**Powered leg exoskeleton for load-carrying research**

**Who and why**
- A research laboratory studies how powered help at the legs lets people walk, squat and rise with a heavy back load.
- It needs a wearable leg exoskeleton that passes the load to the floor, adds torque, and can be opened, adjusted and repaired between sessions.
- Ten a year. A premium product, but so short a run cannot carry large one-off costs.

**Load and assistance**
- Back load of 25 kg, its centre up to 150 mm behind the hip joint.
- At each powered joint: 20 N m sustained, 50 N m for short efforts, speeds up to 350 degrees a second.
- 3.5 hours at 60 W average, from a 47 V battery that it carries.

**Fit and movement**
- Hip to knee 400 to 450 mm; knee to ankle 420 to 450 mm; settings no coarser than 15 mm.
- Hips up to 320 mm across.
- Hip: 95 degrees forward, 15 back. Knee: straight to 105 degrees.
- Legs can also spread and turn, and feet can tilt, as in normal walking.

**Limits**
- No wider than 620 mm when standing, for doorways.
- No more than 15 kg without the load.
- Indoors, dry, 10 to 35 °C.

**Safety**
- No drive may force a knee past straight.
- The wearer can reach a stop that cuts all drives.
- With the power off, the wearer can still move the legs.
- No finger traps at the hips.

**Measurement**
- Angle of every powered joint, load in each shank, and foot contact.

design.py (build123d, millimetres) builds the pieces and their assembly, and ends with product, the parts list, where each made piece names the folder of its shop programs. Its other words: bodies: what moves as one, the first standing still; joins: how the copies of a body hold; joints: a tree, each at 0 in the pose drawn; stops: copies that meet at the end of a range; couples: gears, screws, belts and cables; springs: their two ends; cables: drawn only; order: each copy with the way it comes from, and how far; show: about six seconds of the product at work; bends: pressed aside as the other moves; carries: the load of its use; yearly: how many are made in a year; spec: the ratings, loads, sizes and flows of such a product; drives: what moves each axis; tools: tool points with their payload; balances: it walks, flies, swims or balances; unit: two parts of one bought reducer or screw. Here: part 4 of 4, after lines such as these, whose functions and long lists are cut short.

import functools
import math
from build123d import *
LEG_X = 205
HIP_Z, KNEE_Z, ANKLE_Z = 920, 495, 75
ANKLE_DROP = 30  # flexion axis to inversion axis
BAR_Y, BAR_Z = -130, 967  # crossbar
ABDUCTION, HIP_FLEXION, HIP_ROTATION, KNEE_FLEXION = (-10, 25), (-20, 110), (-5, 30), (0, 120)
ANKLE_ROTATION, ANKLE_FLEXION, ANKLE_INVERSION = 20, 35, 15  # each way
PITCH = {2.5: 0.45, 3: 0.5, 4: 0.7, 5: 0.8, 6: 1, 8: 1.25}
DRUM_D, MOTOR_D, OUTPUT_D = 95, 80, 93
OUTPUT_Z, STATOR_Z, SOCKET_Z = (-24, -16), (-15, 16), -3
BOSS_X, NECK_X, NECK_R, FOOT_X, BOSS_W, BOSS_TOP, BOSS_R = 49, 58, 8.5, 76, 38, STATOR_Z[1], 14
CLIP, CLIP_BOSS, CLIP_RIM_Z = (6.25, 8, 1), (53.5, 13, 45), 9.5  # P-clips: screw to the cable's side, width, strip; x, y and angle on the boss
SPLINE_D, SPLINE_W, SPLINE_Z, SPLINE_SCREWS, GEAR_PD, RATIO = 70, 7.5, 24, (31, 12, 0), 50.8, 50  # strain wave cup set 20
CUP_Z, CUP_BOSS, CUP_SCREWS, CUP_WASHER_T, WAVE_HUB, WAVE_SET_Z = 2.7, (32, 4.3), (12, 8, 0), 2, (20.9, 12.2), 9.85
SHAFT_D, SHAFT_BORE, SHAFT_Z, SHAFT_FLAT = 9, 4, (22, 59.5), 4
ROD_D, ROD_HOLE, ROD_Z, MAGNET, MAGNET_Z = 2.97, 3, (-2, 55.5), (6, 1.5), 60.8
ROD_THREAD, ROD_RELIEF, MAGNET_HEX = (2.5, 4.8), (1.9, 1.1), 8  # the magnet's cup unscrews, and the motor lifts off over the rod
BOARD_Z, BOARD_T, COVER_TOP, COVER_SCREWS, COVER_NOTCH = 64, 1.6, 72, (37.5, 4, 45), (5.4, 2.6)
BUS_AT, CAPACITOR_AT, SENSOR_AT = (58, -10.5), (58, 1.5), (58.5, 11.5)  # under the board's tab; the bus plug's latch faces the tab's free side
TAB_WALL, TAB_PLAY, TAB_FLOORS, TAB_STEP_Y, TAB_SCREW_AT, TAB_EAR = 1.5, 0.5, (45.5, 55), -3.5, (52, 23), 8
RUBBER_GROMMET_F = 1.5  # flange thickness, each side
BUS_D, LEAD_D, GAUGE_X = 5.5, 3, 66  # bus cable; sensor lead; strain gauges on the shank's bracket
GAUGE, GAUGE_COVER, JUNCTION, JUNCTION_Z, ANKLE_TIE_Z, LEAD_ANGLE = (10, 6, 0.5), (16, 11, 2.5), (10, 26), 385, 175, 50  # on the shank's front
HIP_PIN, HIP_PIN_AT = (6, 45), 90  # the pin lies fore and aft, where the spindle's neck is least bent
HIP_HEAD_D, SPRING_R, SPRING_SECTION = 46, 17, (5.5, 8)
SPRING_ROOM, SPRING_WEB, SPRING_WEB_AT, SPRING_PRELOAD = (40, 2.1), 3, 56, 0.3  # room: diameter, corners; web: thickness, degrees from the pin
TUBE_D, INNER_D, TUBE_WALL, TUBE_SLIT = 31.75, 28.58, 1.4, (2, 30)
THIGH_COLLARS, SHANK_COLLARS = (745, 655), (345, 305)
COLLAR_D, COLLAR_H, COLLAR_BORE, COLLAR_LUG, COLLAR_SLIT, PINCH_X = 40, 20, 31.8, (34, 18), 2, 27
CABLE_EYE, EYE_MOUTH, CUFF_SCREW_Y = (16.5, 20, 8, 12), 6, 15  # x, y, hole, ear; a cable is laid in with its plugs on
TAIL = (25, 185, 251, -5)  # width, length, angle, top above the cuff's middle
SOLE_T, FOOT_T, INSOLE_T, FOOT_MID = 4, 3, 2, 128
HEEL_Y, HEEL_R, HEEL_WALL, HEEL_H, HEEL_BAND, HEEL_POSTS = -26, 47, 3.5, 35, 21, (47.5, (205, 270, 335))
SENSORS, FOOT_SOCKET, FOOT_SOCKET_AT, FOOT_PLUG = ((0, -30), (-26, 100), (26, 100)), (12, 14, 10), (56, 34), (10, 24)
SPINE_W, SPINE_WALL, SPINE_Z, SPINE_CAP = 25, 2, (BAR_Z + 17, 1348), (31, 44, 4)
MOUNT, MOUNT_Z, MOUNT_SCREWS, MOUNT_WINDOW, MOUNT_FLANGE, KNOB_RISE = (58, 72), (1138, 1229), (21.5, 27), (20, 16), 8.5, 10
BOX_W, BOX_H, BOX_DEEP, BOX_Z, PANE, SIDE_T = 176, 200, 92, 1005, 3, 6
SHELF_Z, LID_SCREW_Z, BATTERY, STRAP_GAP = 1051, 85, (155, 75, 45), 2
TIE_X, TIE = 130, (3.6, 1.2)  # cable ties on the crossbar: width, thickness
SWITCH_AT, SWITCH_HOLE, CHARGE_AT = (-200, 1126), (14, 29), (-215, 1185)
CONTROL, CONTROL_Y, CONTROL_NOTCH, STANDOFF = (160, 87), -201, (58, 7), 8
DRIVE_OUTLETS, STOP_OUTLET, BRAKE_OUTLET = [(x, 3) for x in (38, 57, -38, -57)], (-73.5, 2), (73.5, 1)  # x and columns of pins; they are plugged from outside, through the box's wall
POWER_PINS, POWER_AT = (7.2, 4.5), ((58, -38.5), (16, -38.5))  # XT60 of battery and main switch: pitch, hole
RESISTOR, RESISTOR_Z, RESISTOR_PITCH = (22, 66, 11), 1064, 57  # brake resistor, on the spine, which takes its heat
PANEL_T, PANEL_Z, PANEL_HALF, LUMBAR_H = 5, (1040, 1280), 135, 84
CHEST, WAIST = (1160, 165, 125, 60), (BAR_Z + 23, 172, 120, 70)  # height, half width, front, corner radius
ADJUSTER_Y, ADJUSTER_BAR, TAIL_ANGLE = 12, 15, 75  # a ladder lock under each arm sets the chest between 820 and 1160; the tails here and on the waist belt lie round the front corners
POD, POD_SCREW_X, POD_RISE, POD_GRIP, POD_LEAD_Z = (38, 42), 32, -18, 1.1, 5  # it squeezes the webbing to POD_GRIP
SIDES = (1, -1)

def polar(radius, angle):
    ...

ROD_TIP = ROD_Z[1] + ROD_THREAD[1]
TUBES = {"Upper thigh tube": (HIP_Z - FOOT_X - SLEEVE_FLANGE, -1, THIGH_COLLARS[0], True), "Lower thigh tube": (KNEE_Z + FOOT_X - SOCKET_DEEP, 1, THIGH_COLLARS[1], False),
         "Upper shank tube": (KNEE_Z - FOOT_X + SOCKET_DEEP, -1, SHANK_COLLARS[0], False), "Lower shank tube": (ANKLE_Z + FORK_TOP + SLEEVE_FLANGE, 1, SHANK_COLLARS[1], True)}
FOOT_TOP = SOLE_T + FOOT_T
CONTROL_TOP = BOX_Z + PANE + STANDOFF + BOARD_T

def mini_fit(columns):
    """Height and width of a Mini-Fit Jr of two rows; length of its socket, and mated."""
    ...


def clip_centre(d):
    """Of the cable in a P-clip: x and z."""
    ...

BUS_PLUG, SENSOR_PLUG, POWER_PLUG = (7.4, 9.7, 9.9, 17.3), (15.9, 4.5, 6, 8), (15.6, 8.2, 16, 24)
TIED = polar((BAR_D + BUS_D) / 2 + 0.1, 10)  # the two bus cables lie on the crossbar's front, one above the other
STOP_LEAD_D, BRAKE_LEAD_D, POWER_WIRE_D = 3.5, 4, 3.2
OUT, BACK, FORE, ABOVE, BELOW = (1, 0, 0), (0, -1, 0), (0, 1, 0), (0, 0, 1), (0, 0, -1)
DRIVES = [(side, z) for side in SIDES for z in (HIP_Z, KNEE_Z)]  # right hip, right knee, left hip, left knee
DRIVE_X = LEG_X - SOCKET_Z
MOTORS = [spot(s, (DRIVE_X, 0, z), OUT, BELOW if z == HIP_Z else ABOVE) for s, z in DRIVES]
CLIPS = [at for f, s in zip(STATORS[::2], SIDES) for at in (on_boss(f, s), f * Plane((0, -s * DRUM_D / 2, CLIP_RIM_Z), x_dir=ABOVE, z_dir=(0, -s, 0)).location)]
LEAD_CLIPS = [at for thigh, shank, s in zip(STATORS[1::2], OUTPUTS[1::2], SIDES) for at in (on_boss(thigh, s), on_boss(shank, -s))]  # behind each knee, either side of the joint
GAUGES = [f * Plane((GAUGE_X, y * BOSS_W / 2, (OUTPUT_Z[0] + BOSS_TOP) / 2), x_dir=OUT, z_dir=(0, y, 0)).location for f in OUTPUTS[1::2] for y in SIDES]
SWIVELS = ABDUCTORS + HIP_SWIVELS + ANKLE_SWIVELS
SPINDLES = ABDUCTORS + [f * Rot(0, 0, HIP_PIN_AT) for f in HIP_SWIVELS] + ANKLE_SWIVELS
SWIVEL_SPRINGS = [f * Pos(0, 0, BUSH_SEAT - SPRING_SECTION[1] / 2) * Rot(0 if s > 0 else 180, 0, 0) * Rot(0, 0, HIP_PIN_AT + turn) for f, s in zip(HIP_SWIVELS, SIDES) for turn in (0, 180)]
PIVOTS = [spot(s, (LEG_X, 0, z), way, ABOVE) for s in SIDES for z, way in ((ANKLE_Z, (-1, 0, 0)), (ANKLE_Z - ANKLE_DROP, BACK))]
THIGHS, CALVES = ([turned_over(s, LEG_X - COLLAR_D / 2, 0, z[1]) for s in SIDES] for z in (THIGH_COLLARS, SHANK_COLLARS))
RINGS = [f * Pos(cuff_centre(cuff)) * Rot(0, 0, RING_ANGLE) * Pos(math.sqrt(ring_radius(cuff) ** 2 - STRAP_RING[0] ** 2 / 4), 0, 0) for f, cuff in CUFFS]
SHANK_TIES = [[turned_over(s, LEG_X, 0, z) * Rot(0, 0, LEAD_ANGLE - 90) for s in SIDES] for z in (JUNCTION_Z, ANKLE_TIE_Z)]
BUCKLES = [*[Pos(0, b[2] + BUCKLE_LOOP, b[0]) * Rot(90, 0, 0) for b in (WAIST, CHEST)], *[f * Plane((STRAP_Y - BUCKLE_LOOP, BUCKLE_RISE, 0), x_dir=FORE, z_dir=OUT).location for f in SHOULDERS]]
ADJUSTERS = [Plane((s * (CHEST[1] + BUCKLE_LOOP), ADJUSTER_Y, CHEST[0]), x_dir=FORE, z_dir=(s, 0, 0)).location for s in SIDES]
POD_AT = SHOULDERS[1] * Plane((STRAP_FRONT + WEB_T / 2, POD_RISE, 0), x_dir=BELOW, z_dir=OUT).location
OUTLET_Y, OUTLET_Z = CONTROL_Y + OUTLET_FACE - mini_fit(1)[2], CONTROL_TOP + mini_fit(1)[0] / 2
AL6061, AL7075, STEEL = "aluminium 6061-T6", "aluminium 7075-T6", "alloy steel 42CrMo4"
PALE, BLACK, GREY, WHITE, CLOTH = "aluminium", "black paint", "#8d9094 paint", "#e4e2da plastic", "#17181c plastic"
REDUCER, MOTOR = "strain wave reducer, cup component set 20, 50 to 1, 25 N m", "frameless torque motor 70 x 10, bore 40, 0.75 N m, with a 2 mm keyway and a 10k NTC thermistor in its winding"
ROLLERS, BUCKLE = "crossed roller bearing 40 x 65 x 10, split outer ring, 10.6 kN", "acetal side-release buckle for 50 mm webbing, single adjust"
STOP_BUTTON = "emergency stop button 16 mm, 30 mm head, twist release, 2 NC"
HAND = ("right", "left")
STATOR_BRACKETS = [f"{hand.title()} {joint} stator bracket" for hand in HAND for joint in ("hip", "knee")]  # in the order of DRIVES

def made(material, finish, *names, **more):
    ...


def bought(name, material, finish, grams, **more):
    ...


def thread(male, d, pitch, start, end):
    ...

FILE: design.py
STANDARD = {
    "Block dowel": "ISO2338 6x12", "Stator key": "ISO2338 2x6", "Guard screw": "ISO7380 M3x8", "Tab screw": "TAPPING 3.5x13", "Clip screw": "ISO7380 M3x6", "Resistor screw": "ISO7380 M3x6",
    "Clamp screw": "ISO4762 M6x30", "Block bolt": "ISO7380 M8x55", "Output screw": "ISO4762 M4x14", "Housing screw": "ISO4762 M3x10", "Cup screw": "ISO4762 M3x12",
    "Spline screw": "ISO4762 M3x12", "Plate screw": "ISO4762 M2.5x6", "Motor screw": "ISO4762 M3x8", "Cover screw": "ISO4762 M2.5x10", "Pinch screw": "ISO4762 M5x16",
    "Index screw": "ISO7380 M6x25", "Index washer": "ISO7089 M6", "Lid screw": "ISO7380 M3x10", "Box screw": "ISO7380 M5x12", "Controller screw": "ISO7380 M3x5",
    "Standoff screw": "ISO7380 M3x6", "Back plate screw": "ISO7380 M5x10", "Belt screw": "ISO7380 M4x12", "Socket bolt": "ISO7380 M5x40", "Sleeve screw": "ISO7380 M4x6",
    "Cross bolt": "ISO7380 M6x50", "Cuff screw": "ISO10642 M4x12", "Foot screw": "ISO7380 M5x12", "Spindle screw": "ISO10642 M6x16", "Set screw": "ISO4026 M3x6",
    "Pod screw": "TAPPING 3.5x13", "Heel screw": "TAPPING 3.5x13", "Cross nut": "ISO7040 M6", "Pivot nut": "ISO7040 M8", "Rivet washer": "ISO7089 M4", "Belt washer": "ISO7089 M4",
    "Mount insert": "INSERT M5x8", "Index insert": "INSERT M6x8", "Panel rivet": "RIVET 4x5.5", "Housing O-ring": "ORING 78.5x1", "Encoder magnet": "MAGNET 6x1.5",
    "Rotor bearing outer ring": "BEARING 6800", "Rotor bearing inner ring": "BEARING 6800"}

PIECES = {
    **made(AL6061, BLACK, "Crossbar", "Spine", *TUBES, "Inner tube", "Shank inner tube", "Ankle sleeve", "Spindle cap"),
    **made(AL6061, PALE, "Rear clamp", "Front clamp", "Right hip block", "Left hip block", "Crossbar plug", "Collar", "Right hip sleeve", "Left hip sleeve", "Motor plate", "Motor cover", "Box bush"),
    **made(AL6061, PALE, "Magnet cup", threads=[thread(False, ROD_THREAD[0], PITCH[2.5], (0, 0, ROD_Z[1]), (0, 0, MAGNET_Z))]),
    **made(AL6061, GREY, "Motor housing"),
    **made(AL6061, GREY, "Hip gear housing", folder="gear_housing"),
    **made(AL6061, BLACK, "Knee gear housing", folder="gear_housing"),
    **made(AL7075, PALE, *STATOR_BRACKETS, "Output bracket", "Knee output bracket", "Output hub", "Rotor hub", "Ankle link", "Right pivot housing", "Left pivot housing"),
    **made(AL7075, BLACK, "Ankle fork", "Foot bracket", "Foot plate"),
    **made("aluminium 5052-H32", BLACK, "Back plate", "Pelvic plate", "Thigh cuff", "Calf cuff"),
    **made(STEEL, "steel", "Rotor shaft"),  # this and the spindle are turned from quenched and tempered bar
    **made(STEEL, "blackened steel", "Hip spindle"),
    **made("stainless steel 304", "stainless steel", "Cup washer", "Rotor spacer"),
    **made("stainless steel 304", "stainless steel", "Encoder rod", threads=[thread(True, ROD_THREAD[0], PITCH[2.5], (0, 0, ROD_TIP), (0, 0, ROD_Z[1] + ROD_RELIEF[1]))]),
    **made("PA12", WHITE, "Spine mount", "Spine cap", "Heel cup"),
    **made("PA12", "black plastic", "Stop pod", "Pod back", "Right finger guard", "Left finger guard", "Tab cover"),
    **made("acrylic", "clear", "Box wall", "Left box side", "Right box side", "Box floor", "Box top", "Box shelf", "Box lid"),
    **made("fabric", CLOTH, "Back panel", "Waist belt", "Lumbar pad", "Chest strap", "Chest anchor", "Shoulder strap", "Strap anchor", "Shoulder pad", "Thigh strap", "Strap tail", "Calf strap",
           "Instep strap", "Toe strap", "Battery strap"),  # nylon webbing, hook-and-loop tape and padded spacer mesh
    **made("foam", CLOTH, "Back cushion", "Thigh pad", "Calf pad"),  # closed-cell sheet that comes faced with cloth
    **made("rubber", "black rubber", "Sole", "Insole", "Stop pad", "Long swivel spring", "Short swivel spring", "Ankle spring", "Inversion spring"),  # pads and swivel springs are solid urethane, the ankle's springs cellular urethane
    **made("FR4", "green plastic", "Driver board", "Controller board"),
    **{name: {"bought": size} for name, size in STANDARD.items()},
    "Clamp pin": bought("hardened dowel pin 6 m6 x 40, steel, ISO 8734", "hardened steel, 60 HRC", "steel", 8.9),
    "Adduction buffer": bought("urethane die spring 25 x 20, bore 10.5, 90 Shore A, ISO 10069, 3500 N at 5 mm", "rubber", "black rubber", 9.4),
    "Hip cross pin": bought("hardened dowel pin 6 m6 x 45, steel, DIN 6325", "hardened steel, 60 HRC", "steel", 10),
    "Ladder lock": bought("acetal ladder lock for 50 mm webbing", "acetal (POM)", "black plastic", 8),
    "Lead clip": bought("nylon P-clip for 3 mm cable, 8 wide, hole 3.4", "PA6", "black plastic", 0.25),
    "Tab grommet": bought("rubber grommet for a 5 mm hole, 5 x 3, 1.5 mm panel", "rubber", "black rubber", 0.19),
    "Blind grommet": bought("rubber blanking plug for a 5 mm hole, 1.5 mm panel", "rubber", "black rubber", 0.19),
    "Strap ring": bought("welded rectangular ring for 50 mm webbing, 4 mm wire", "stainless steel 304", "stainless steel", 14.4),
    "Box washer": bought("EPDM washer 7 x 14 x 1.5", "rubber", "black rubber", 0.2),
    "Cable clip": bought("nylon P-clip for 5.5 mm cable, 8 wide, hole 3.4", "PA6", "black plastic", 0.35),
    "Junction tie": bought("nylon cable tie 3.6 wide, 180 N, closed round a tube and a junction", "PA6", "black plastic", 0.7, flexible=True),
    "Ankle tie": bought("nylon cable tie 3.6 wide, 180 N, closed round a tube and a lead", "PA6", "black plastic", 0.7, flexible=True),
    "Cross pin": bought("hardened dowel pin 6 m6 x 36, steel, DIN 6325", "hardened steel, 60 HRC", "steel", 8),
    "Friction shim": bought("diamond-coated friction shim 32 x 16 x 0.1 for a size 20 cup", "spring steel", "nickel", 0.4),
    "Rod bush": bought("sintered bronze bush 3 x 6 x 4", "sintered bronze SINT-A50, oil-soaked", "bronze", 0.56),
    "Bus tie": bought("nylon cable tie 3.6 wide, 180 N, closed round the crossbar and two cables", "PA6", "black plastic", 0.7, flexible=True),
    "Stop lead tie": bought("nylon cable tie 2.5 wide, 80 N, closed round a 3.5 lead and cut short", "PA6", "black plastic", 0.2),
    "Circular spline": bought(REDUCER, "cast iron", "steel", 130),
    "Flexspline": bought(REDUCER, "alloy steel", "steel", 56),
    "Wave generator": bought(REDUCER, "steel", "steel", 84, threads=[thread(False, 3, PITCH[3], (*polar(SHAFT_D / 2, a), WAVE_SET_Z), (*polar(WAVE_HUB[0] / 2, a), WAVE_SET_Z)) for a in (0, -90)]),
    "Motor stator": bought(MOTOR, "laminated silicon steel", "steel", 89.2),
    "Motor windings": bought(MOTOR, "copper, potted", "copper", 102.9),
    "Phase lead": bought("gold-plated terminal pin 2 mm, 20 A, potted in the winding's head", "brass", "brass", 0.16),
    "Phase socket": bought("solder-in pin socket for 2 mm pins, 20 A, hole 3.1", "brass", "brass", 0.15),
    "Thermistor lead": bought("gold-plated terminal pin 1 mm, potted in the winding's head", "brass", "brass", 0.04),
    "Thermistor socket": bought("solder-in pin socket for 1 mm pins, hole 1.9", "brass", "brass", 0.07),
    "Motor rotor": bought(MOTOR, "steel ring with neodymium magnets", "nickel", 71.6),
    "Output bearing outer ring": bought(ROLLERS, "bearing steel 100Cr6", "steel", 92.7),
    "Output bearing inner ring": bought(ROLLERS, "bearing steel 100Cr6", "steel", 67.3),
    "Shaft circlip": bought("shaft circlip DIN 471 9 x 1, groove 8.6 x 1.1", "spring steel", "blackened steel", 0.3, flexible=True),
    "Bore snap ring": bought("spiral retaining ring without lugs for a 19 bore, section 1.9 x 1, groove 20 x 1.1", "spring steel", "blackened steel", 0.8, flexible=True),
    "Preload wave spring": bought("crest-to-crest wave spring 16.2 x 18.8, 3.2 free, 30 N at 2", "spring steel", "steel", 0.4),
    "Lip seal": bought("rotary shaft seal 12 x 19 x 3, type G, nbr", "rubber", "black rubber", 0.9),
    "Output seal": bought("rotary shaft seal 48 x 58 x 4, type G, nbr", "rubber", "black rubber", 4.5),
    "Encoder ring": bought("multipole encoder ring magnet 36 x 26 x 1.5, 20 poles, magnetised axially", "bonded ferrite", "dark grey plastic", 2.7),
    "Swivel bush": bought("flanged composite bush 18 x 20 x 12, flange 26", "steel, PTFE lined", "bronze", 7),
    "Pivot bush": bought("flanged composite bush 10 x 12 x 7, flange 18", "steel, PTFE lined", "bronze", 2.9),
    "Pivot screw": bought("shoulder screw 10 x 30, M8, ISO 7379, 12.9", "alloy steel", "steel", 32.7, threads=[thread(True, 8, PITCH[8], (0, 0, -2.8), (0, 0, -13))]),
    "Height knob": bought("knurled knob 36, M6x20 stud", "PA6", WHITE, 15, threads=[thread(True, 6, PITCH[6], (0, 0, 0), (0, 0, -20))]),
    "Standoff": bought("hexagon standoff M3 x 8, female-female, 5.5 across flats, brass", "brass", "brass", 1.41, threads=[thread(False, 3, PITCH[3], (0, 0, z), (0, 0, STANDOFF / 2)) for z in (0, STANDOFF)]),
    "Battery": bought("lithium-ion battery pack 13S1P 21700 in an aluminium case, 47 V, 5 Ah, 234 Wh, 20 A, with fuse, protection board and thermistor", "lithium cells in an aluminium case", "#22262e paint", 1080),
    "Drive relay": bought("DC power relay G5PZ-1A-X, 20 A, 200 V DC, coil 12 V", "PA6", "black plastic", 15),
    "Brake resistor": bought("aluminium-housed brake resistor 10 ohm, 60 W, 600 W for 5 s, with thermal fuse, 66 x 22 x 11", "aluminium", BLACK, 32),
    "Bus capacitor": bought("electrolytic capacitor 100 uF 80 V, low ESR, 10 x 16", "aluminium", "black plastic", 2),
    "Main switch": bought("snap-in rocker switch, 1-pole, 60 V DC 20 A, cut-out 29 x 14", "PA6", "black plastic", 9),
    "Charge socket": bought("round charging socket, 12 mm panel thread, 2 pins, 125 V, 5 A", "zinc", "nickel", 6, threads=[thread(True, 12, 1, (0, 0, 0), (0, 0, -11))]),
    "Charge socket nut": bought("panel nut M12 x 1", "brass", "nickel", 1, threads=[thread(False, 12, 1, (0, 0, 0), (0, 0, 2))]),
    "Eye grommet": bought("split rubber cable grommet 5.5 x 8 x 20", "rubber", "black rubber", 0.55),
    "Lead grommet": bought("split rubber cable grommet 3 x 8 x 20", "rubber", "black rubber", 0.9),
    "Outlet socket": bought("Mini-Fit Jr connector, right-angle header with 2 x 3 terminals of 9 A", "PA6", WHITE, 2.5),
    "Outlet plug": bought("Mini-Fit Jr connector, keyed and latching plug with 2 x 3 crimp terminals of 9 A", "PA6", WHITE, 2.5),
    "Power socket": bought("XT60 upright board socket, 2 pins, 30 A, 60 A peak", "PA6", "yellow plastic", 3.3),
    "Power plug": bought("XT60 plug, keyed, 2 pins, 30 A, 60 A peak", "PA6", "yellow plastic", 3.5),
    "Stop socket": bought("Mini-Fit Jr connector, right-angle header with 2 x 2 terminals of 9 A", "PA6", WHITE, 1.8),
    "Stop plug": bought("Mini-Fit Jr connector, keyed and latching plug with 2 x 2 crimp terminals of 9 A", "PA6", WHITE, 1.8),
    "Brake socket": bought("Mini-Fit Jr connector, right-angle header with 2 terminals of 9 A", "PA6", WHITE, 1),
    "Brake plug": bought("Mini-Fit Jr connector, keyed and latching plug with 2 crimp terminals of 9 A", "PA6", WHITE, 1),
    "Bus socket": bought("Micro-Fit 3.0 connector, upright header with 2 x 3 terminals of 7 A", "PA6", "black plastic", 0.9),
    "Bus plug": bought("Micro-Fit 3.0 connector, keyed and latching plug with 2 x 3 crimp terminals of 7 A", "PA6", "black plastic", 1.2),
    "Sensor socket": bought("JST PH upright header, 7 pins", "PA6", WHITE, 0.4),
    "Sensor plug": bought("JST PH plug, 7 pins, keyed", "PA6", WHITE, 0.3),
    "Strain gauge": bought("foil strain gauge, half bridge, 2 x 350 ohm, with solder tabs", "polyimide", "#b9772a plastic", 0.05),
    "Gauge cover": bought("self-adhesive neoprene cover patch 16 x 11 for a strain gauge and its leads", "rubber", "black rubber", 0.5),
    "Lead junction": bought("moulded four-way cable junction 10 x 26 with strain reliefs", "PVC", "black plastic", 3),
    "Foot socket": bought("M8 snap-in socket, 4 pins, in a potted base with flat tails", "PA6", "black plastic", 2.2),
    "Foot plug": bought("M8 snap-in plug, 4 pins, keyed, moulded on its lead", "PA6", "black plastic", 3.5),
    "Foot sensor": bought("force-sensing resistor, 18 mm round", "PET", "black plastic", 0.3),
    "Buckle socket": bought(BUCKLE, "acetal (POM)", "black plastic", 12.2),
    "Buckle plug": bought(BUCKLE, "acetal (POM)", "black plastic", 10.8),
    "Stop button body": bought(STOP_BUTTON, "PA6", "yellow plastic", 5, threads=[thread(True, 16, 1, (0, 0, -9.5), (0, 0, -0.5))]),
    "Stop button head": bought(STOP_BUTTON, "PA6", "red plastic", 6),
    "Stop button contacts": bought(STOP_BUTTON, "PA6", "black plastic", 5),
    "Stop button nut": bought(STOP_BUTTON, "PA6", "black plastic", 1.5, threads=[thread(False, 16, 1, (0, 0, -5.9), (0, 0, -2))]),
}


def nth(k, *kinds):
    """The copies of the k-th set; a kind is a name, or (name, copies in a set)."""
    kinds = [(kind, 1) if isinstance(kind, str) else kind for kind in kinds]
    return [f"{name}-{k * count + n + 1}" for name, count in kinds for n in range(count)]


def one(k, kind):
    return nth(k, kind)[0]


def gear_housing_of(d):
    return one(d // 2, ("Hip", "Knee")[d % 2] + " gear housing")


def bracket_of(d):
    return STATOR_BRACKETS[d] + "-1"


def output_of(d):
    return one(d // 2, ("Output bracket", "Knee output bracket")[d % 2])


def grommet_of(d):
    return one(d // 2, ("Blind", "Tab")[d % 2] + " grommet")


def cross_pin(k):
    """Of the k-th swivel."""
    return [*nth(0, ("Cross pin", 2), ("Hip cross pin", 2)), *nth(1, ("Cross pin", 2))][k]


def lead_clip(i, k):
    """With its screw: k is 0 on the thigh and 1 on the shank."""
    return [one(2 * i + k, "Lead clip"), one(len(CLIPS) + 2 * i + k, "Clip screw")]


MOTOR_LEADS, MOTOR_SOCKETS = (("Phase lead", 3), ("Thermistor lead", 2)), (("Phase socket", 3), ("Thermistor socket", 2))


def stator_side(d):
    return [bracket_of(d), gear_housing_of(d), grommet_of(d), one(2 * d, "Socket bolt"), *nth(
        d, ("Stop pad", 2), "Output seal", "Output bearing outer ring", ("Housing screw", 8), "Circular spline", ("Spline screw", 12), "Motor plate", ("Plate screw", 4), "Lip seal", "Bore snap ring",
        ("Rotor bearing outer ring", 2), "Preload wave spring", "Motor housing", "Stator key", "Housing O-ring", "Motor stator", "Motor windings", *MOTOR_LEADS, ("Motor screw", 4), "Driver board", *MOTOR_SOCKETS,
        "Bus socket", "Bus plug", "Bus capacitor", "Sensor socket", "Motor cover", ("Cover screw", 4), "Tab cover", ("Tab screw", 2))]


def rotor_side(d):
    return nth(d, "Rotor shaft", "Rod bush", "Wave generator", ("Set screw", 2), "Shaft circlip", ("Rotor bearing inner ring", 2), ("Rotor spacer", 2), "Rotor hub", "Motor rotor", "Encoder ring")


def output_side(d):
    return [output_of(d), one(2 * d + 1, "Socket bolt"), *nth(d, "Output bearing inner ring", "Output hub", ("Output screw", 8), "Friction shim", "Flexspline", "Cup washer",
                                                ("Cup screw", 8), "Encoder rod", "Magnet cup", "Encoder magnet")]


COLLAR_SET, SWIVEL_SPRING_SET = ("Collar", "Pinch screw", "Cross bolt", "Cross nut"), (("Long swivel spring", 2), ("Short swivel spring", 2))


def spindle_end(k):
    return [cross_pin(k), *nth(k, "Spindle cap", "Spindle screw")]


def leg_bodies(i):
    hand, hip, knee = HAND[i], 2 * i, 2 * i + 1
    telescope = lambda d: nth(d, "Strap ring", ("Cuff screw", 2), *[(name, 2) for name in COLLAR_SET])
    return {f"{hand} hip": stator_side(hip) + nth(i, "Hip spindle", ("Cable clip", 2), ("Clip screw", 2)) + spindle_end(i),
            f"{hand} hip rotor": rotor_side(hip),
            f"{hand} hip output": output_side(hip) + nth(2 + i, "Hip spindle") + spindle_end(2 + i),
            f"{hand} thigh": [f"{hand.title()} hip sleeve-1", *nth(2 + i, ("Swivel bush", 2)), *telescope(hip), *stator_side(knee), *lead_clip(i, 0),
                              *nth(i, *SWIVEL_SPRING_SET, ("Sleeve screw", 2), "Upper thigh tube", "Inner tube", "Lower thigh tube", ("Eye grommet", 2), "Thigh cuff", "Thigh strap", "Thigh pad", "Strap tail", "Sensor plug")],
            f"{hand} knee rotor": rotor_side(knee),
            f"{hand} shank": [*output_side(knee), *nth(4 + i, ("Swivel bush", 2)), *nth(2 + i, ("Sleeve screw", 2)), *telescope(knee), *lead_clip(i, 1),
                              *nth(i, ("Strain gauge", 2), ("Gauge cover", 2), "Lead junction", "Junction tie", "Ankle tie", ("Lead grommet", 2), "Ankle sleeve", "Upper shank tube", "Shank inner tube", "Lower shank tube", "Calf cuff", "Calf strap", "Calf pad")],
            f"{hand} ankle fork": [*nth(i, "Ankle fork", ("Ankle spring", 2)), *spindle_end(4 + i), *nth(2 * i, "Pivot screw", "Pivot nut")],
            f"{hand} ankle link": [*nth(i, "Ankle link", ("Inversion spring", 2)), *nth(2 * i, ("Pivot bush", 2)), *nth(2 * i + 1, "Pivot screw", "Pivot nut")],
            f"{hand} foot": [*nth(2 * i + 1, ("Pivot bush", 2)),
                             *nth(i, "Foot bracket", "Foot plate", "Sole", "Insole", ("Foot screw", 2), "Heel cup", ("Heel screw", 3), "Instep strap", "Toe strap", ("Foot sensor", 3), "Foot socket", "Foot plug")]}


def joined(how, host, *guests):
    return [[guest, host, how] for guest in guests]


def drive_joins(d):
    at = lambda kind: one(d, kind)
    leads, sockets = nth(d, *MOTOR_LEADS), nth(d, *MOTOR_SOCKETS)
    return [*joined("glue", bracket_of(d), *nth(d, ("Stop pad", 2))), [at("Output seal"), bracket_of(d), "press"], [at("Output hub"), at("Encoder rod"), "glue"], [at("Encoder magnet"), at("Magnet cup"), "glue"],
            # bush and bearings take their interference from the seats' tolerances (H7 on r7, and k5), and are drawn at nominal size
            *joined("press", at("Rotor shaft"), at("Rod bush"), at("Rotor hub"), *nth(d, ("Rotor bearing inner ring", 2))), *joined("glue", at("Rotor hub"), at("Motor rotor"), at("Encoder ring")),
            [at("Lip seal"), at("Motor plate"), "press"], [at("Motor stator"), at("Motor housing"), "glue"], [at("Stator key"), at("Motor housing"), "press"], [grommet_of(d), at("Tab cover"), "snap"],
            *joined("solder", at("Driver board"), at("Bus socket"), at("Bus capacitor"), at("Sensor socket"), *sockets), *joined("solder", at("Motor windings"), *leads),
            *[[lead, socket, "press"] for lead, socket in zip(leads, sockets)], [at("Bus plug"), at("Bus socket"), "press"]]  # pins and plugs are pushed home, here and in the box, and pull out again


def leg_joins(i):
    hand, hip, knee, at = HAND[i].title(), 2 * i, 2 * i + 1, lambda kind: one(i, kind)
    return [*drive_joins(hip), *drive_joins(knee), [at("Sensor plug"), one(knee, "Sensor socket"), "press"],
            *[[cross_pin(k), host, "press"] for k, host in ((i, at("Hip spindle")), (2 + i, one(2 + i, "Hip spindle")), (4 + i, at("Ankle fork")))],
            *[[bush, host, "press"] for k, host in ((i, f"{hand} pivot housing-1"), (2 + i, f"{hand} hip sleeve-1"), (4 + i, at("Ankle sleeve"))) for bush in nth(k, ("Swivel bush", 2))],
            [at("Block dowel"), f"{hand} pivot housing-1", "press"], *joined("glue", "Crossbar-1", f"{hand} hip block-1", at("Crossbar plug")), [at("Bus tie"), "Crossbar-1", "tie"],
            [at("Adduction buffer"), f"{hand} hip block-1", "glue"], *joined("glue", f"{hand} hip sleeve-1", *nth(i, *SWIVEL_SPRING_SET)),  # each at its web
            # spindles, tubes and sleeves are bonded with retaining compound, and come out with heat once their screws are drawn
            [at("Hip spindle"), bracket_of(hip), "glue"], [one(2 + i, "Hip spindle"), output_of(hip), "glue"],
            [at("Upper thigh tube"), f"{hand} hip sleeve-1", "glue"], [at("Lower thigh tube"), bracket_of(knee), "glue"],
            [at("Lower shank tube"), at("Ankle sleeve"), "glue"], *joined("glue", output_of(knee), at("Upper shank tube"), *nth(i, ("Strain gauge", 2), ("Gauge cover", 2))),
            *joined("tie", at("Junction tie"), at("Upper shank tube"), at("Lead junction")), [at("Ankle tie"), at("Lower shank tube"), "tie"], [at("Foot plug"), at("Foot socket"), "press"],
            *[[collar, at(tube), "clamp"] for collar, tube in zip(nth(i, ("Collar", 4)), TUBES)],
            *[[grommet, collar, "glue"] for grommet, collar in zip(nth(i, ("Eye grommet", 2), ("Lead grommet", 2)), nth(i, ("Collar", 4)))],
            # each strap is drawn tight round the outside of its band; the pads only take pressure, and stick on by hook and loop; the tail is the thigh strap's own loose end
            *[join for d, limb in ((hip, "Thigh"), (knee, "Calf")) for join in ([at(f"{limb} strap"), at(f"{limb} cuff"), "tie"], [at(f"{limb} pad"), at(f"{limb} cuff"), "glue"], [at(f"{limb} strap"), one(d, "Strap ring"), "tie"])],
            [at("Strap tail"), at("Thigh strap"), "sew"], *joined("glue", at("Ankle fork"), *nth(i, ("Ankle spring", 2))), *joined("glue", at("Ankle link"), *nth(i, ("Inversion spring", 2))),
            *joined("press", at("Ankle link"), *nth(2 * i, ("Pivot bush", 2))), *joined("press", at("Foot bracket"), *nth(2 * i + 1, ("Pivot bush", 2))),
            *joined("glue", at("Foot plate"), at("Sole"), at("Insole"), at("Instep strap"), at("Toe strap"), at("Foot socket"), *nth(i, ("Foot sensor", 3))),
            *joined("sew", at("Shoulder strap"), at("Shoulder pad"), at("Chest strap")), [at("Strap anchor"), "Back panel-1", "sew"],
            [at("Ladder lock"), "Chest anchor-1", "sew"], [at("Chest strap"), at("Ladder lock"), "tie"],  # wound round the lock's bar
            [at("Strap anchor"), one(2 + i, "Buckle socket"), "sew"], [at("Shoulder strap"), one(2 + i, "Buckle plug"), "sew"]]  # at a plug the strap runs through the adjuster


FRAME_JOINS = [
    ["Spine cap-1", "Spine-1", "glue"], *[[insert, one(k, "Spine mount"), "press"] for k in range(2) for insert in nth(k, ("Mount insert", 4), "Index insert")],  # knurled inserts, melted in
    *joined("glue", "Box wall-1", "Left box side-1", "Right box side-1", "Box floor-1", "Box top-1", "Box shelf-1"),
    *[[pane, side, "glue"] for pane in ("Box floor-1", "Box top-1", "Box shelf-1") for side in ("Left box side-1", "Right box side-1")],
    *joined("tie", "Battery strap-1", "Battery-1", "Box shelf-1"),  # one hook-and-loop strap round both
    ["Main switch-1", "Right box side-1", "snap"],
    *joined("solder", "Controller board-1", *nth(0, ("Outlet socket", 4), ("Power socket", 2), "Stop socket", "Brake socket", ("Drive relay", 2))),
    *[[*nth(k, f"{kind} plug", f"{kind} socket"), "press"] for kind, count in (("Outlet", 4), ("Power", 2), ("Stop", 1), ("Brake", 1)) for k in range(count)],
    ["Chest anchor-1", "Back panel-1", "sew"], ["Lumbar pad-1", "Waist belt-1", "sew"],
    ["Back cushion-1", "Lumbar pad-1", "glue"], *joined("glue", "Back panel-1", "Back cushion-2", "Back cushion-3"),  # by hook and loop, so that they come off for washing and for the screws
    ["Buckle socket-1", "Waist belt-1", "sew"], ["Waist belt-1", "Buckle plug-1", "clamp"],  # the plug's adjuster grips the webbing
    ["Buckle plug-2", "Chest strap-1", "sew"], ["Buckle socket-2", "Chest strap-2", "sew"]]


def hinge(name, on, moves, at, axis, swing=None, **more):
    return {"name": name, "type": "hinge", "on": on, "moves": moves, "at": list(at), "axis": list(axis), **({"range": list(swing)} if swing else {}), **more}


def leg_joints(i):
    """The wearer's leg moves the axes that have no drive."""
    # Thigh and shank lengths (in steps of 10) and the back plate's height are bolted settings, drawn at one size and not listed as slides
    h, s = HAND[i] + " ", SIDES[i]
    at = lambda z: (s * LEG_X, 0, z)
    return [hinge(h + "abduction", "pelvis", h + "hip", at(HIP_Z), (0, -s, 0), ABDUCTION, after={HAND[1 - i] + " abduction": ABDUCTION[1]}, lifted=True),
            hinge(h + "hip flexion", h + "hip", h + "hip output", at(HIP_Z), (1, 0, 0), HIP_FLEXION, lifted=True),
            hinge(h + "hip motor", h + "hip", h + "hip rotor", at(HIP_Z), (1, 0, 0)),
            hinge(h + "hip rotation", h + "hip output", h + "thigh", at(HIP_Z), (0, 0, -s), HIP_ROTATION, lifted=True, holds_by=[one(2 * i, "Long swivel spring"), cross_pin(2 + i)]),
            hinge(h + "knee", h + "thigh", h + "shank", at(KNEE_Z), (-1, 0, 0), KNEE_FLEXION, lifted=True),
            hinge(h + "knee motor", h + "thigh", h + "knee rotor", at(KNEE_Z), (-1, 0, 0)),
            hinge(h + "ankle rotation", h + "shank", h + "ankle fork", at(ANKLE_Z), (0, 0, -s), (-ANKLE_ROTATION, ANKLE_ROTATION), lifted=True),
            hinge(h + "ankle flexion", h + "ankle fork", h + "ankle link", at(ANKLE_Z), (1, 0, 0), (-ANKLE_FLEXION, ANKLE_FLEXION), lifted=True, holds_by=[one(2 * i, "Ankle spring"), one(i, "Ankle link")]),
            hinge(h + "ankle inversion", h + "ankle link", h + "foot", at(ANKLE_Z - ANKLE_DROP), (0, s, 0), (-ANKLE_INVERSION, ANKLE_INVERSION), lifted=True,
                  holds_by=[one(2 * i, "Inversion spring"), one(i, "Foot bracket")])]


def leg_stops(i):
    h, hand, both = HAND[i] + " ", HAND[i].title(), lambda swing: (-swing, swing)
    pairs = [("abduction", ABDUCTION, [cross_pin(i), f"{hand} pivot housing-1"]), ("hip rotation", HIP_ROTATION, [cross_pin(2 + i), f"{hand} hip sleeve-1"]),
             ("ankle rotation", both(ANKLE_ROTATION), [cross_pin(4 + i), one(i, "Ankle sleeve")]), ("ankle flexion", both(ANKLE_FLEXION), nth(i, "Ankle link", "Ankle fork")),
             ("ankle inversion", both(ANKLE_INVERSION), nth(i, "Foot bracket", "Ankle link")),
             *[(joint, swing, [bracket_of(d), output_of(d)]) for joint, swing, d in (("hip flexion", HIP_FLEXION, 2 * i), ("knee", KNEE_FLEXION, 2 * i + 1))]]
    return [{"joint": h + joint, "at": end, "between": between} for joint, swing, between in pairs for end in swing]


def leg_bends(i):
    pressed = [(nth(i, ("Ankle spring", 2)), one(i, "Ankle link")), (nth(i, ("Inversion spring", 2)), one(i, "Foot bracket")), (nth(i, "Adduction buffer"), bracket_of(2 * i)),
               (nth(i, ("Short swivel spring", 2)), cross_pin(2 + i)), *[(nth(d, ("Stop pad", 2)), output_of(d)) for d in (2 * i, 2 * i + 1)]]
    return [[spring, presser] for springs, presser in pressed for spring in springs]


def leg_springs(i):
    """The long arcs are squeezed end to end, between cross pin and web."""
    ends = (-math.degrees(math.asin(HIP_PIN[0] / 2 / SPRING_R)), SPRING_WEB_AT - 180 + math.degrees(math.asin(SPRING_WEB / 2 / SPRING_R)))
    at = lambda k, angle: [round(v, 2) for v in (SWIVEL_SPRINGS[k] * Pos(*polar(SPRING_R, angle))).position]
    return [{"copy": one(k, "Long swivel spring"), "from": [f"{HAND[i]} hip output", at(k, ends[0])], "to": [f"{HAND[i]} thigh", at(k, ends[1])]} for k in (2 * i, 2 * i + 1)]


DRIVEN = [(f"{hand} {joint}", f"{hand} {motor} motor") for hand in HAND for joint, motor in (("hip flexion", "hip"), ("knee", "knee"))]


def put(copies, way=None, travel=40):
    return {"put": [copies] if isinstance(copies, str) else list(copies), **({"from": [round(v, 4) for v in way], "travel": travel} if way else {})}


def threaded(copy):
    return {"put": [copy], "in_place": "threaded"}


def group(name, steps, way=None, travel=40):
    """Built aside, then put."""
    return [{"group": name, "steps": steps}, put("@" + name, way, travel)]


def way_of(place, local):
    return tuple((place * Pos(local)).position - place.position)


def motor_steps(d, out, back):
    """Each bearing is pressed on by its inner ring, and they slide into the plate on their shaft. The shaft stands on the press's table while the rotor goes on."""
    at, bearing, spacer = lambda *kinds: nth(d, *kinds), lambda k: nth(2 * d + k, "Rotor bearing outer ring", "Rotor bearing inner ring"), lambda k: nth(2 * d + k, "Rotor spacer")
    shaft = [put(at("Rotor shaft")), put(at("Rod bush"), out, 12), put(bearing(0), out, 20), put(spacer(0), out, 15), put(at("Preload wave spring"), out, 15), put(bearing(1), out, 15)]
    return [put(at("Motor plate")), *group(f"shaft {d + 1}", shaft, back), put(at("Bore snap ring"), back, 25), put(at("Lip seal"), back, 25), put(spacer(1), out, 10),
            *group(f"rotor {d + 1}", [put(at("Rotor hub")), put(at("Motor rotor"), back, 20), put(at("Encoder ring"), out, 10)], out, 25),
            *group(f"stator {d + 1}", [put(at("Motor housing")), put(at("Stator key"), way_of(MOTORS[d], OUT), 10), put(at("Motor stator", "Motor windings"), out, 30), put(at(*MOTOR_LEADS), out, 10), put(at("Housing O-ring"), back, 10)], out, 30),
            put(at(("Plate screw", 4)), back, 10), put(at("Wave generator"), back, 20), put(at("Shaft circlip"), back, 5),
            *[put(screw, way_of(MOTORS[d], (*polar(1, a), 0)), 10) for screw, a in zip(at(("Set screw", 2)), (0, -90))]]


def drive_steps(d, sockets):
    """sockets: the steps that fill the brackets' sockets, before the board's tab hides their bolts."""
    at, out, back = lambda *kinds: nth(d, *kinds), (DRIVES[d][0], 0, 0), (-DRIVES[d][0], 0, 0)
    driver = [put(at("Driver board")), put(at("Bus socket", "Bus capacitor", "Sensor socket"), back, 10), put(at(*MOTOR_SOCKETS), out, 10), *[put(one(d // 2, "Sensor plug"), back, 8)] * (d % 2),
              put(at("Motor cover"), out, 10), *group(f"tab cover {d + 1}", [put(at("Tab cover")), put(grommet_of(d), back, 5)], back, 22), put(at(("Tab screw", 2)), out, 15)]
    return [put(bracket_of(d)), put(at("Output seal", ("Stop pad", 2)), back, 15), put(at("Output bearing outer ring", "Output bearing inner ring"), out, 30),
            *group(f"hub {d + 1}", [put(at("Output hub")), put(at("Encoder rod"), out, 15)], out, 35),
            put(output_of(d), back, 45), put(at(("Output screw", 8)), back, 30), *sockets, put(gear_housing_of(d), out, 65), put(at(("Housing screw", 8)), out),
            put(at("Friction shim"), out, 65), put(at("Flexspline"), out, 65), put(at("Cup washer"), out, 65), put(at(("Cup screw", 8)), out, 60), put(at("Circular spline"), out), put(at(("Spline screw", 12)), out),
            *group(f"motor {d + 1}", motor_steps(d, out, back), out, 45), put(at(("Motor screw", 4)), out, 25),
            *group(f"magnet {d + 1}", [put(at("Magnet cup")), put(at("Encoder magnet"), out, 5)], out, 15),
            *group(f"driver {d + 1}", driver, out, 30), put(at(("Cover screw", 4)), out, 15), put(at("Bus plug"), back, 15)]


def spindle_steps(k, spindle):
    return [put(spindle), put(cross_pin(k), way_of(SPINDLES[k], OUT), 45)]


def bush_steps(k, sleeve):
    near, far = nth(k, ("Swivel bush", 2))
    return [put(sleeve), put(near, way_of(SWIVELS[k], BELOW), 25), put(far, way_of(SWIVELS[k], ABOVE), 30)]


def cap_steps(k):
    return [put(nth(k, kind), way_of(SWIVELS[k], ABOVE), 30) for kind in ("Spindle cap", "Spindle screw")]


def sleeve_screw_steps(k):
    return [put(screw, way_of(SWIVELS[2 + k], (0, y, 0)), 10) for screw, y in zip(nth(k, ("Sleeve screw", 2)), SIDES)]


def collar_steps(k):
    return [put(nth(k, "Cross bolt"), BACK, 55), put(nth(k, "Cross nut"), FORE, 15), put(nth(k, "Pinch screw"), BACK, 20), put(nth(k // 4 * 2 + k % 2, "Lead grommet" if k % 4 > 1 else "Eye grommet"), BELOW if k % 2 else ABOVE, 22)]


def cuff_steps(i, k, limb):
    inward = (-SIDES[i], 0, 0)
    return [put(nth(2 * k + 1, "Collar")), put(nth(i, f"{limb} cuff"), inward), put(nth(k, ("Cuff screw", 2)), inward, 20), threaded(one(i, f"{limb} pad")),
            threaded(one(i, f"{limb} strap")), put(nth(k, "Strap ring"), way_of(RINGS[k], OUT), 20)]  # the strap is sewn to its ring and laid over the collar before the band goes on


def pivot_steps(k):
    head, nut = way_of(PIVOTS[k], ABOVE), way_of(PIVOTS[k], BELOW)
    return [put(nth(k, "Pivot screw"), head, 45), put(nth(k, "Pivot nut"), nut, 15)]


def tongue_steps(k, tongue):
    return [put(tongue), *[put(bush, way_of(PIVOTS[k], way), 10) for bush, way in zip(nth(k, ("Pivot bush", 2)), (ABOVE, BELOW))]]


def lower_shank_steps(i):
    at, hand = lambda *kinds: nth(i, *kinds), HAND[i]
    foot = [put(at("Foot plate")), threaded(one(i, "Instep strap")), threaded(one(i, "Toe strap")), put(at("Sole"), BELOW, 10), put(at(("Foot sensor", 3)), ABOVE, 5), put(at("Insole"), FORE, 260),
            put(at("Heel cup"), ABOVE), put(at(("Heel screw", 3)), BELOW, 20), *group(f"{hand} foot bracket", tongue_steps(2 * i + 1, at("Foot bracket")), ABOVE), put(at(("Foot screw", 2)), BELOW, 20),
            put(at("Foot socket"), ABOVE, 10)]
    link = [*tongue_steps(2 * i, at("Ankle link")), put(at(("Inversion spring", 2)), BELOW)]
    return [*spindle_steps(4 + i, at("Ankle fork")), put(at(("Ankle spring", 2)), BELOW), *group(f"{hand} ankle sleeve", bush_steps(4 + i, at("Ankle sleeve")), ABOVE, 60), *cap_steps(4 + i),
            put(at("Lower shank tube"), ABOVE, 55), *sleeve_screw_steps(2 + i), *group(f"{hand} ankle link", link, BELOW), *pivot_steps(2 * i),
            *group(f"{hand} foot", foot, BELOW), *pivot_steps(2 * i + 1), put(at("Foot plug"), ABOVE, 8), threaded(one(i, "Ankle tie")), *group(f"{hand} calf cuff", cuff_steps(i, 2 * i + 1, "Calf"), ABOVE, 45)]


def leg_steps(i):
    at, hand, hip, knee, out, inward = lambda *kinds: nth(i, *kinds), HAND[i], 2 * i, 2 * i + 1, (SIDES[i], 0, 0), (-SIDES[i], 0, 0)
    bolt = lambda k: put(nth(k, "Socket bolt"), out, 42)
    hip_sockets = [*group(f"{hand} thigh spindle", spindle_steps(2 + i, nth(2 + i, "Hip spindle")), BELOW), bolt(2 * hip + 1)]
    knee_sockets = [put(at("Lower thigh tube"), ABOVE), bolt(2 * knee), put(at("Upper shank tube"), BELOW), bolt(2 * knee + 1),
                    *[put(nth(k, kind), way_of(GAUGES[k], ABOVE), 5) for kind in ("Strain gauge", "Gauge cover") for k in (hip, knee)],
                    put(at("Lead junction"), way_of(SHANK_TIES[0][i], FORE), 10), threaded(one(i, "Junction tie")), *[put(copy, out, 10) for k in (0, 1) for copy in lead_clip(i, k)]]
    clips = [put(nth(k, kind), way_of(CLIPS[k], ABOVE), 10) for k in (hip, knee) for kind in ("Cable clip", "Clip screw")]
    tail = way_of(THIGHS[i], (*polar(1, TAIL[2] + 7), 0))
    pivot = [*bush_steps(i, f"{hand.title()} pivot housing-1"), *group(f"{hand} abduction spindle", spindle_steps(i, at("Hip spindle")), FORE, 60), *cap_steps(i), put(at("Block dowel"), ABOVE, 10)]
    leg = [*drive_steps(hip, hip_sockets), *group(f"{hand} hip sleeve", [*bush_steps(2 + i, f"{hand.title()} hip sleeve-1"), put(at(*SWIVEL_SPRING_SET), ABOVE, 12)], BELOW, 60), *cap_steps(2 + i),
           put(at("Upper thigh tube"), BELOW, 55), *sleeve_screw_steps(i), put(nth(4 * i, "Collar"), BELOW, 25), put(at("Inner tube"), BELOW, 55), *collar_steps(4 * i),
           *group(f"{hand} knee", [*drive_steps(knee, knee_sockets), put(nth(4 * i + 2, "Collar"), BELOW, 25),
                                   *group(f"{hand} thigh cuff", [*cuff_steps(i, hip, "Thigh"), put(at("Strap tail"), tail, 10)], ABOVE, 45)], BELOW, 95), *collar_steps(4 * i + 1),
           put(at("Shank inner tube"), BELOW, 55), *collar_steps(4 * i + 2), *group(f"{hand} lower shank", lower_shank_steps(i), BELOW, 120), *collar_steps(4 * i + 3)]
    return [put(at("Crossbar plug"), out, 50), put(f"{hand.title()} hip block-1", out, 80), put(at("Adduction buffer"), inward, 10), put(f"{hand.title()} finger guard-1", inward, 22), put(at(("Guard screw", 2)), inward, 12),
            *group(f"{hand} leg", [*leg, *group(f"{hand} hip pivot", pivot, BACK, 30), bolt(2 * hip), *clips], BELOW, 45), put(at(("Block bolt", 2)), ABOVE, 60), threaded(one(i, "Bus tie"))]


def mount_steps(k, way):
    return [put(nth(k, "Spine mount")), put(nth(k, ("Mount insert", 4)), way, 10), put(nth(k, "Index insert"), OUT, 10)]


def buckle_steps(k):
    return put(nth(k, "Buckle socket", "Buckle plug"), way_of(BUCKLES[k], ABOVE), 20)


FRAME_STEPS = [
    put("Crossbar-1"), put("Front clamp-1", FORE), put("Spine-1", BACK), put(nth(0, ("Clamp pin", 2)), BACK, 45), put("Rear clamp-1", BACK), put(nth(0, ("Clamp screw", 4)), BACK),
    *group("lower mount", mount_steps(0, BACK), ABOVE, 250), put("Index washer-1", OUT, 5), put("Index screw-1", OUT, 30), *group("upper mount", mount_steps(1, FORE), ABOVE, 160), put("Height knob-1", OUT, 25), put("Spine cap-1", ABOVE, 45),
    put("Brake resistor-1", OUT, 10), put(nth(0, ("Resistor screw", 2)), OUT, 12)]
BOX_STEPS = [
    *group("box", [put("Box wall-1"), *[put(pane, BACK) for pane in ("Box floor-1", "Box shelf-1", "Box top-1")], put("Left box side-1", (-1, 0, 0)), put("Right box side-1", OUT),
                   put("Main switch-1", OUT), put("Charge socket-1", OUT, 20), put("Charge socket nut-1", (-1, 0, 0), 12)], BACK),
    *[put(nth(0, (kind, 6)), BACK, 15) for kind in ("Box washer", "Box bush", "Box screw")],
    *group("controller", [put("Controller board-1"), put(nth(0, ("Outlet socket", 4), ("Power socket", 2), "Stop socket", "Brake socket", ("Drive relay", 2)), ABOVE, 10), put(nth(0, ("Standoff", 5)), BELOW, 10),
                          put(nth(0, ("Controller screw", 5)), ABOVE, 10)], BACK, 95),
    put(nth(0, ("Standoff screw", 5)), BELOW, 10), put("Battery-1", BACK, 90), threaded("Battery strap-1"), put(nth(0, ("Power plug", 2)), ABOVE, 16), put("Box lid-1", BACK), put(nth(0, ("Lid screw", 4)), BACK, 15),
    put(nth(0, ("Outlet plug", 4), "Stop plug", "Brake plug"), FORE, 15)]
_pod_front, _pod_rear = way_of(POD_AT, ABOVE), way_of(POD_AT, BELOW)
HARNESS_STEPS = [
    put("Pelvic plate-1", FORE, 20), put("Waist belt-1", FORE, 20), put(nth(0, ("Belt washer", 4)), FORE, 10), put(nth(0, ("Belt screw", 4)), FORE, 12), put("Lumbar pad-1", FORE, 20), buckle_steps(0),
    *group("back", [put("Back plate-1"), put("Back panel-1", FORE), put(nth(0, ("Rivet washer", 6)), FORE, 10), put(nth(0, ("Panel rivet", 6)), BACK, 15), put(nth(0, ("Strap anchor", 2)), BACK, 20),
                    put("Chest anchor-1", FORE, 20)], FORE, 20),
    put(nth(0, ("Back plate screw", 4)), FORE, 20), put(nth(0, ("Back cushion", 3)), FORE, 20), *[put(one(k, "Ladder lock"), way_of(ADJUSTERS[k], ABOVE), 20) for k in (0, 1)],
    *[threaded(copy) for copy in nth(0, ("Chest strap", 2))], buckle_steps(1), buckle_steps(2), buckle_steps(3), *[threaded(copy) for copy in nth(0, ("Shoulder strap", 2), ("Shoulder pad", 2))],  # the pads are sewn on first
    *group("stop button", [put("Stop pod-1"), put(nth(0, "Stop button body", "Stop button head"), _pod_front), put("Stop button nut-1", _pod_rear), put("Stop button contacts-1", _pod_rear),
                           put("Stop lead tie-1", _pod_rear, 15)], _pod_front),  # the tie is closed round the lead inside the pod, as its strain relief
    put("Pod back-1", _pod_rear, 10), put(nth(0, ("Pod screw", 2)), _pod_rear, 15)]


def cable(d, *stations, side=1, finish="black rubber"):
    """Stations are (body, point, way) on the right side."""
    hand = lambda v: [round(side * v[0], 2), round(v[1], 2), round(v[2], 2)]
    return {"d": d, "finish": finish, "through": [[body, hand(point), hand(way)] for body, point, way in stations]}


OUTLET_BACK = OUTLET_Y + mini_fit(1)[3]

def leg_cables(i):
    """All keep to the outside and the front of the leg, away from the wearer, but for the sensor lead, which passes behind the knee."""
    side, h, inward = SIDES[i], HAND[i] + " ", (-1, 0, 0)
    hip, thigh, shank, foot = (h + body for body in ("hip", "thigh", "shank", "foot"))
    plug_x, eye, bend = DRIVE_X + BOARD_Z - BUS_PLUG[3], (LEG_X + CABLE_EYE[0], CABLE_EYE[1]), 20
    outlet = lambda k: ("pelvis", (DRIVE_OUTLETS[k][0], OUTLET_BACK, OUTLET_Z), FORE)
    eyes = lambda body, collars: [(body, (*eye, collars[0] + COLLAR_H / 2), BELOW), (body, (*eye, collars[1] - COLLAR_H / 2), BELOW)]
    tied = lambda k: ("pelvis", (TIE_X, BAR_Y + TIED[0], BAR_Z + k * TIED[1]), OUT)
    clipped = lambda body, clip, d: [(body, tuple((clip * Pos(clip_centre(d)[0], y * CLIP[1] / 2, clip_centre(d)[1])).position), way_of(clip, FORE)) for y in (-1, 1)]
    round_knee = lambda body, angle: (body, tuple(Vector(DRIVE_X + BOSS_TOP + 5, 0, KNEE_Z) + Vector(0, *polar(DRUM_D / 2 + 6, angle))), (0, *polar(1, angle + 90)))
    on_tube = lambda d, z, angle=LEAD_ANGLE: tuple(Vector(LEG_X, 0, z) + Vector(polar((TUBE_D + d) / 2 + 0.1, angle)))
    hip_y, knee_y, hip_plug, knee_plug = side * BUS_AT[1], -side * BUS_AT[1], HIP_Z - BUS_AT[0], KNEE_Z + BUS_AT[0]
    junction = lambda end, angle=LEAD_ANGLE: (shank, on_tube(JUNCTION[0], JUNCTION_Z + end * JUNCTION[1] / 2, angle), BELOW)
    gauge = lambda y: (shank, (DRIVE_X + (OUTPUT_Z[0] + BOSS_TOP) / 2, y * (BOSS_W / 2 + 1.2), KNEE_Z - GAUGE_X - GAUGE_COVER[0] / 2), BELOW)
    spare = [(shank, (LEG_X + x, 19.5 + 1.2 * k, 240 + z), way) for k, (x, z, way) in enumerate(((15, 0, BELOW), (0, -15, inward), (-15, 0, ABOVE), (0, 15, OUT), (15, 0, BELOW)))]  # for the shank's length setting
    socket_x, socket_y = FOOT_MID + FOOT_SOCKET_AT[0], FOOT_SOCKET_AT[1]
    return [
        cable(BUS_D, outlet(0), ("pelvis", (45, -118, 1001), (0.45, 0.15, -0.9)), ("pelvis", (82, -111.8, 968), (1, 0, -0.35)), tied(-1), ("pelvis", (172, -105, 954), (1, 0.2, -0.35)),
              ("pelvis", (208, -102, 943), (1, 0.1, -0.35)), (hip, (229, -85, 924), (0.1, 0.7, -0.7)), *clipped(hip, CLIPS[0], BUS_D), (hip, (plug_x - bend, hip_y - bend - 3, hip_plug + 4), (0.2, 1, -0.4)),
              (hip, (plug_x, hip_y, hip_plug), OUT), side=side),
        cable(BUS_D, outlet(1), ("pelvis", (66, -118, 1001), (0.6, 0.15, -0.8)), ("pelvis", (100, -113, 977), (1, 0, -0.45)), tied(1), ("pelvis", (172, -100, 962), (1, 0.35, -0.35)),
              ("pelvis", (206, -94, 951), (1, 0.2, -0.4)), (hip, (233, -72, 935), (0.3, 1, -0.2)), (hip, (234, -47, 947), (-0.1, 0.65, 0.75)), *clipped(hip, CLIPS[1], BUS_D), (hip, (233, 62, 949), (0.05, 0.7, -0.7)),
              (thigh, (226, 48, 800), (-0.1, -0.5, -1)), *eyes(thigh, THIGH_COLLARS), (thigh, (plug_x - bend - 6, knee_y, knee_plug + bend + 6), BELOW), (thigh, (plug_x, knee_y, knee_plug), OUT), side=side),
        # the sensor lead is clipped either side of the knee and hugs the drum between, so that neither plug nor junction is bent or pulled
        cable(LEAD_D, *[(thigh, (DRIVE_X + z, -side * SENSOR_AT[1], KNEE_Z + SENSOR_AT[0]), inward) for z in (BOARD_Z - SENSOR_PLUG[3], TAB_FLOORS[0] - RUBBER_GROMMET_F)],
              (thigh, (DRIVE_X + 30, -side * 5 - 3, KNEE_Z + 68), (-1, side * 0.1 - 0.25, 0)), *clipped(thigh, LEAD_CLIPS[0], LEAD_D), round_knee(thigh, 150), round_knee(shank, 210),
              *clipped(shank, LEAD_CLIPS[1], LEAD_D), (shank, (229, 2, KNEE_Z - 77), (-0.1, 0.7, -0.7)), junction(1), side=side),
        cable(1.5, gauge(1), junction(1, LEAD_ANGLE + 8), side=side),
        cable(1.5, gauge(-1), (shank, on_tube(4, KNEE_Z - 83, -45), (0.7, 0.7, -0.2)), (shank, on_tube(4, KNEE_Z - 87, 15), (-0.15, 1, -0.4)), junction(1, LEAD_ANGLE - 8), side=side),
        cable(LEAD_D, junction(-1), *eyes(shank, SHANK_COLLARS), *spare, (shank, on_tube(LEAD_D, ANKLE_TIE_Z + 3), BELOW), (shank, on_tube(LEAD_D, ANKLE_TIE_Z - 3), BELOW), (shank, (208, 40, 138), (-0.35, 0.7, -0.7)),
              (foot, (188, 60, 88), (-0.25, -0.1, -1)), (foot, (socket_x, socket_y, FOOT_TOP + FOOT_SOCKET[2] + FOOT_PLUG[1]), BELOW), side=side),
        *[cable(0.4, (foot, (socket_x - FOOT_SOCKET[0] / 2, socket_y, FOOT_TOP + 0.25), inward), (foot, (FOOT_MID + x, y, FOOT_TOP + 0.25), (x - HEEL_R, 2 * (y - socket_y), 0)), side=side) for x, y in SENSORS]]


def box_cables():
    at = lambda point, way: ("pelvis", tuple(point), tuple(way))
    rear, plugged, top, pole, bend = CONTROL_Y + POWER_AT[0][1], CONTROL_TOP + POWER_PLUG[3], SHELF_Z + SIDE_T + BATTERY[2], POWER_PINS[0] / 2, 16
    (battery_x, _), (switch_x, _), stop_x, brake_x, chest_z = *POWER_AT, STOP_OUTLET[0], BRAKE_OUTLET[0], CHEST[0] - 12
    on_pod, up_strap = lambda *p: (POD_AT * Pos(p)).position, way_of(POD_AT, FORE)
    return [
        *[cable(POWER_WIRE_D, at((x, rear + 2 * bend, top), ABOVE), at((x, rear + bend, top + bend), BACK), at((x, rear, top), BELOW), at((x, rear, plugged), BELOW), finish=colour)
          for x, colour in ((battery_x - pole, "red plastic"), (battery_x + pole, "black rubber"))],
        *[cable(POWER_WIRE_D, at((switch_x + dx, rear, plugged), ABOVE), at((switch_x + dx, rear, top - 8), ABOVE), at((BOX_W / 2 - 32, SWITCH_AT[0], SWITCH_AT[1] + dz), OUT)) for dx, dz in ((-pole, 8), (pole, -8))],
        cable(3, at((BOX_W / 2 - 15, *CHARGE_AT), (-1, 0, 0)), at((48, -178, SWITCH_AT[1] + 20), BELOW), at((48, -175, top), BELOW)),
        cable(BRAKE_LEAD_D, at((SPINE_W / 2 + RESISTOR[2], BAR_Y, RESISTOR_Z - 8), OUT), at((brake_x - 22, -122, RESISTOR_Z - 8), (1, 0.35, 0)), at((brake_x, -115, OUTLET_Z + 19), (0.2, 0, -1)),
              at((brake_x, -135, OUTLET_Z), BACK), at((brake_x, OUTLET_BACK, OUTLET_Z), BACK)),
        cable(STOP_LEAD_D, at((stop_x, OUTLET_BACK, OUTLET_Z), FORE), at((stop_x - 2, -122, OUTLET_Z + 22), (-0.1, 0.15, 1)), at((-95, -112, chest_z - 28), (-0.6, 0.1, 1)),
              at((-PANEL_HALF - 4, -106, chest_z), (-1, 0.5, 0)), at((-CHEST[1] - 5, -45, chest_z - 10), (-0.1, 1, -0.5)), at((-CHEST[1] - 6, ADJUSTER_Y, chest_z - 65), FORE),  # it sags, for the strap's setting
              at((-CHEST[1] - 5, CHEST[2] - CHEST[3], chest_z - 10), (0, 1, 0.5)), at(Vector(CHEST[3] - CHEST[1], CHEST[2] - CHEST[3], chest_z) + Vector(polar(CHEST[3] + 5.5, 135)), (1, 1, 0)),
              at((CHEST[3] - CHEST[1], CHEST[2] + 6, chest_z), OUT), at(on_pod(0, -40, POD_LEAD_Z), up_strap), at(on_pod(0, -7, POD_LEAD_Z), up_strap))]


def stride(swing, stance):
    joints = ("abduction", "hip flexion", "hip rotation", "knee", "ankle flexion")
    return {f"{hand} {joint}": value for hand, leg in zip(HAND, (swing, stance)) for joint, value in zip(joints, leg)}


STAND, LIFT, REACH, PUSH = (0, 0, 0, 0, 0), (3, 45, 4, 70, 12), (1, 24, 2, 6, -6), (0, -14, 0, 8, 20)
STEP_UP = (12, 75, 15, 95, 15)

product = {
    "name": "Powered lower-limb exoskeleton",
    "yearly": 10,
    "pieces": PIECES,
    "bodies": {"pelvis": ["Crossbar-1"], **leg_bodies(0), **leg_bodies(1)},
    "joins": FRAME_JOINS + leg_joins(0) + leg_joins(1),
    "joints": leg_joints(0) + leg_joints(1),
    "stops": leg_stops(0) + leg_stops(1),
    "couples": [{"follows": motor, "drive": joint, "ratio": -RATIO, "between": nth(d, "Wave generator", "Flexspline"), "unit": True} for d, (joint, motor) in enumerate(DRIVEN)],
    "bends": leg_bends(0) + leg_bends(1),
    "springs": leg_springs(0) + leg_springs(1),
    "drives": [{"joint": joint, "by": nth(d, "Motor stator", "Motor rotor"), "rated": 25, "peak": 56, "speed": 420, "brake": False} for d, (joint, _) in enumerate(DRIVEN)],
    "tools": [{"on": "Spine-1", "at": [0, BAR_Y, MOUNT_Z[1]], "payload_kg": 25}],
    "carries": [{"on": ["Spine-1"], "newtons": 250}],
    "balances": True,
    # Rails: battery 47 V (39 to 54.6), 20 A, through 30 A plugs, 20 A fuse and main switch to the controller's 12 V, 0.5 A and 3.3 V, 0.3 A converters;
    #   drive bus 47 V, from the same fuse and switch through two relays in series to four outlets, each with a 10 A fuse and two pins a pole; each driver makes its own 12 V and 3.3 V.
    #   The controller budgets the four drives to 16 A together. It closes the first relay, charges the bus's 0.8 mF through 24 ohm, and then closes the second.
    # Braking: above 56.9 V a comparator switches the 10 ohm resistor (320 W) across the bus, by the 4 mm lead; the battery takes the rest.
    # Hip and knee motors (7.2 A, 14 A at the joint's peak): three phase pins each, plugged into the driver board in their drum, which a bus cable (4 x 0.5 mm2 and CAN pair) reaches.
    # Rotor angle: three linear Hall sensors under each driver board, 120 electrical degrees apart over the 20-pole ring. Joint angle: an encoder chip on the axis. There are no brakes and no fans.
    # End of range: each driver ramps its joint's speed down ahead of the pads, and the controller drops the relays if a joint outruns that ramp.
    # Heat: a thermistor in each winding, by two more pins, and one at each bridge; the driver cuts its current back on either.
    # Strain gauges and three foot sensors a leg: the knee driver's bridge amplifier and analogue inputs, by the 3 mm sensor lead, the shank's junction and the foot's plug.
    # Stop button: each of its two contacts lies in series with one relay's coil, by the 3.5 mm lead; either cuts all four drives. Charging socket: to the battery's protection board.
    "cables": box_cables() + leg_cables(0) + leg_cables(1),
    # Screws in metal get medium thread locker, but for those at the box, since it crazes acrylic; the motor plate gets a liquid gasket; the order has no step for these
    "order": FRAME_STEPS + BOX_STEPS + leg_steps(0) + leg_steps(1) + HARNESS_STEPS,
    "show": [{"move": stride(*legs), "seconds": seconds} for legs, seconds in (
        ((LIFT, STAND), 0.7), ((REACH, PUSH), 0.6), ((STAND, LIFT), 0.7), ((PUSH, REACH), 0.6), ((LIFT, STAND), 0.7), ((STEP_UP, STAND), 0.6), ((STAND, STAND), 0.7), ((STAND, STEP_UP), 0.8), ((STAND, STAND), 0.7))],
    "spec": {"grams": 18400, "volts": 47, "watts": 60, "run_hours": 3.5},
}
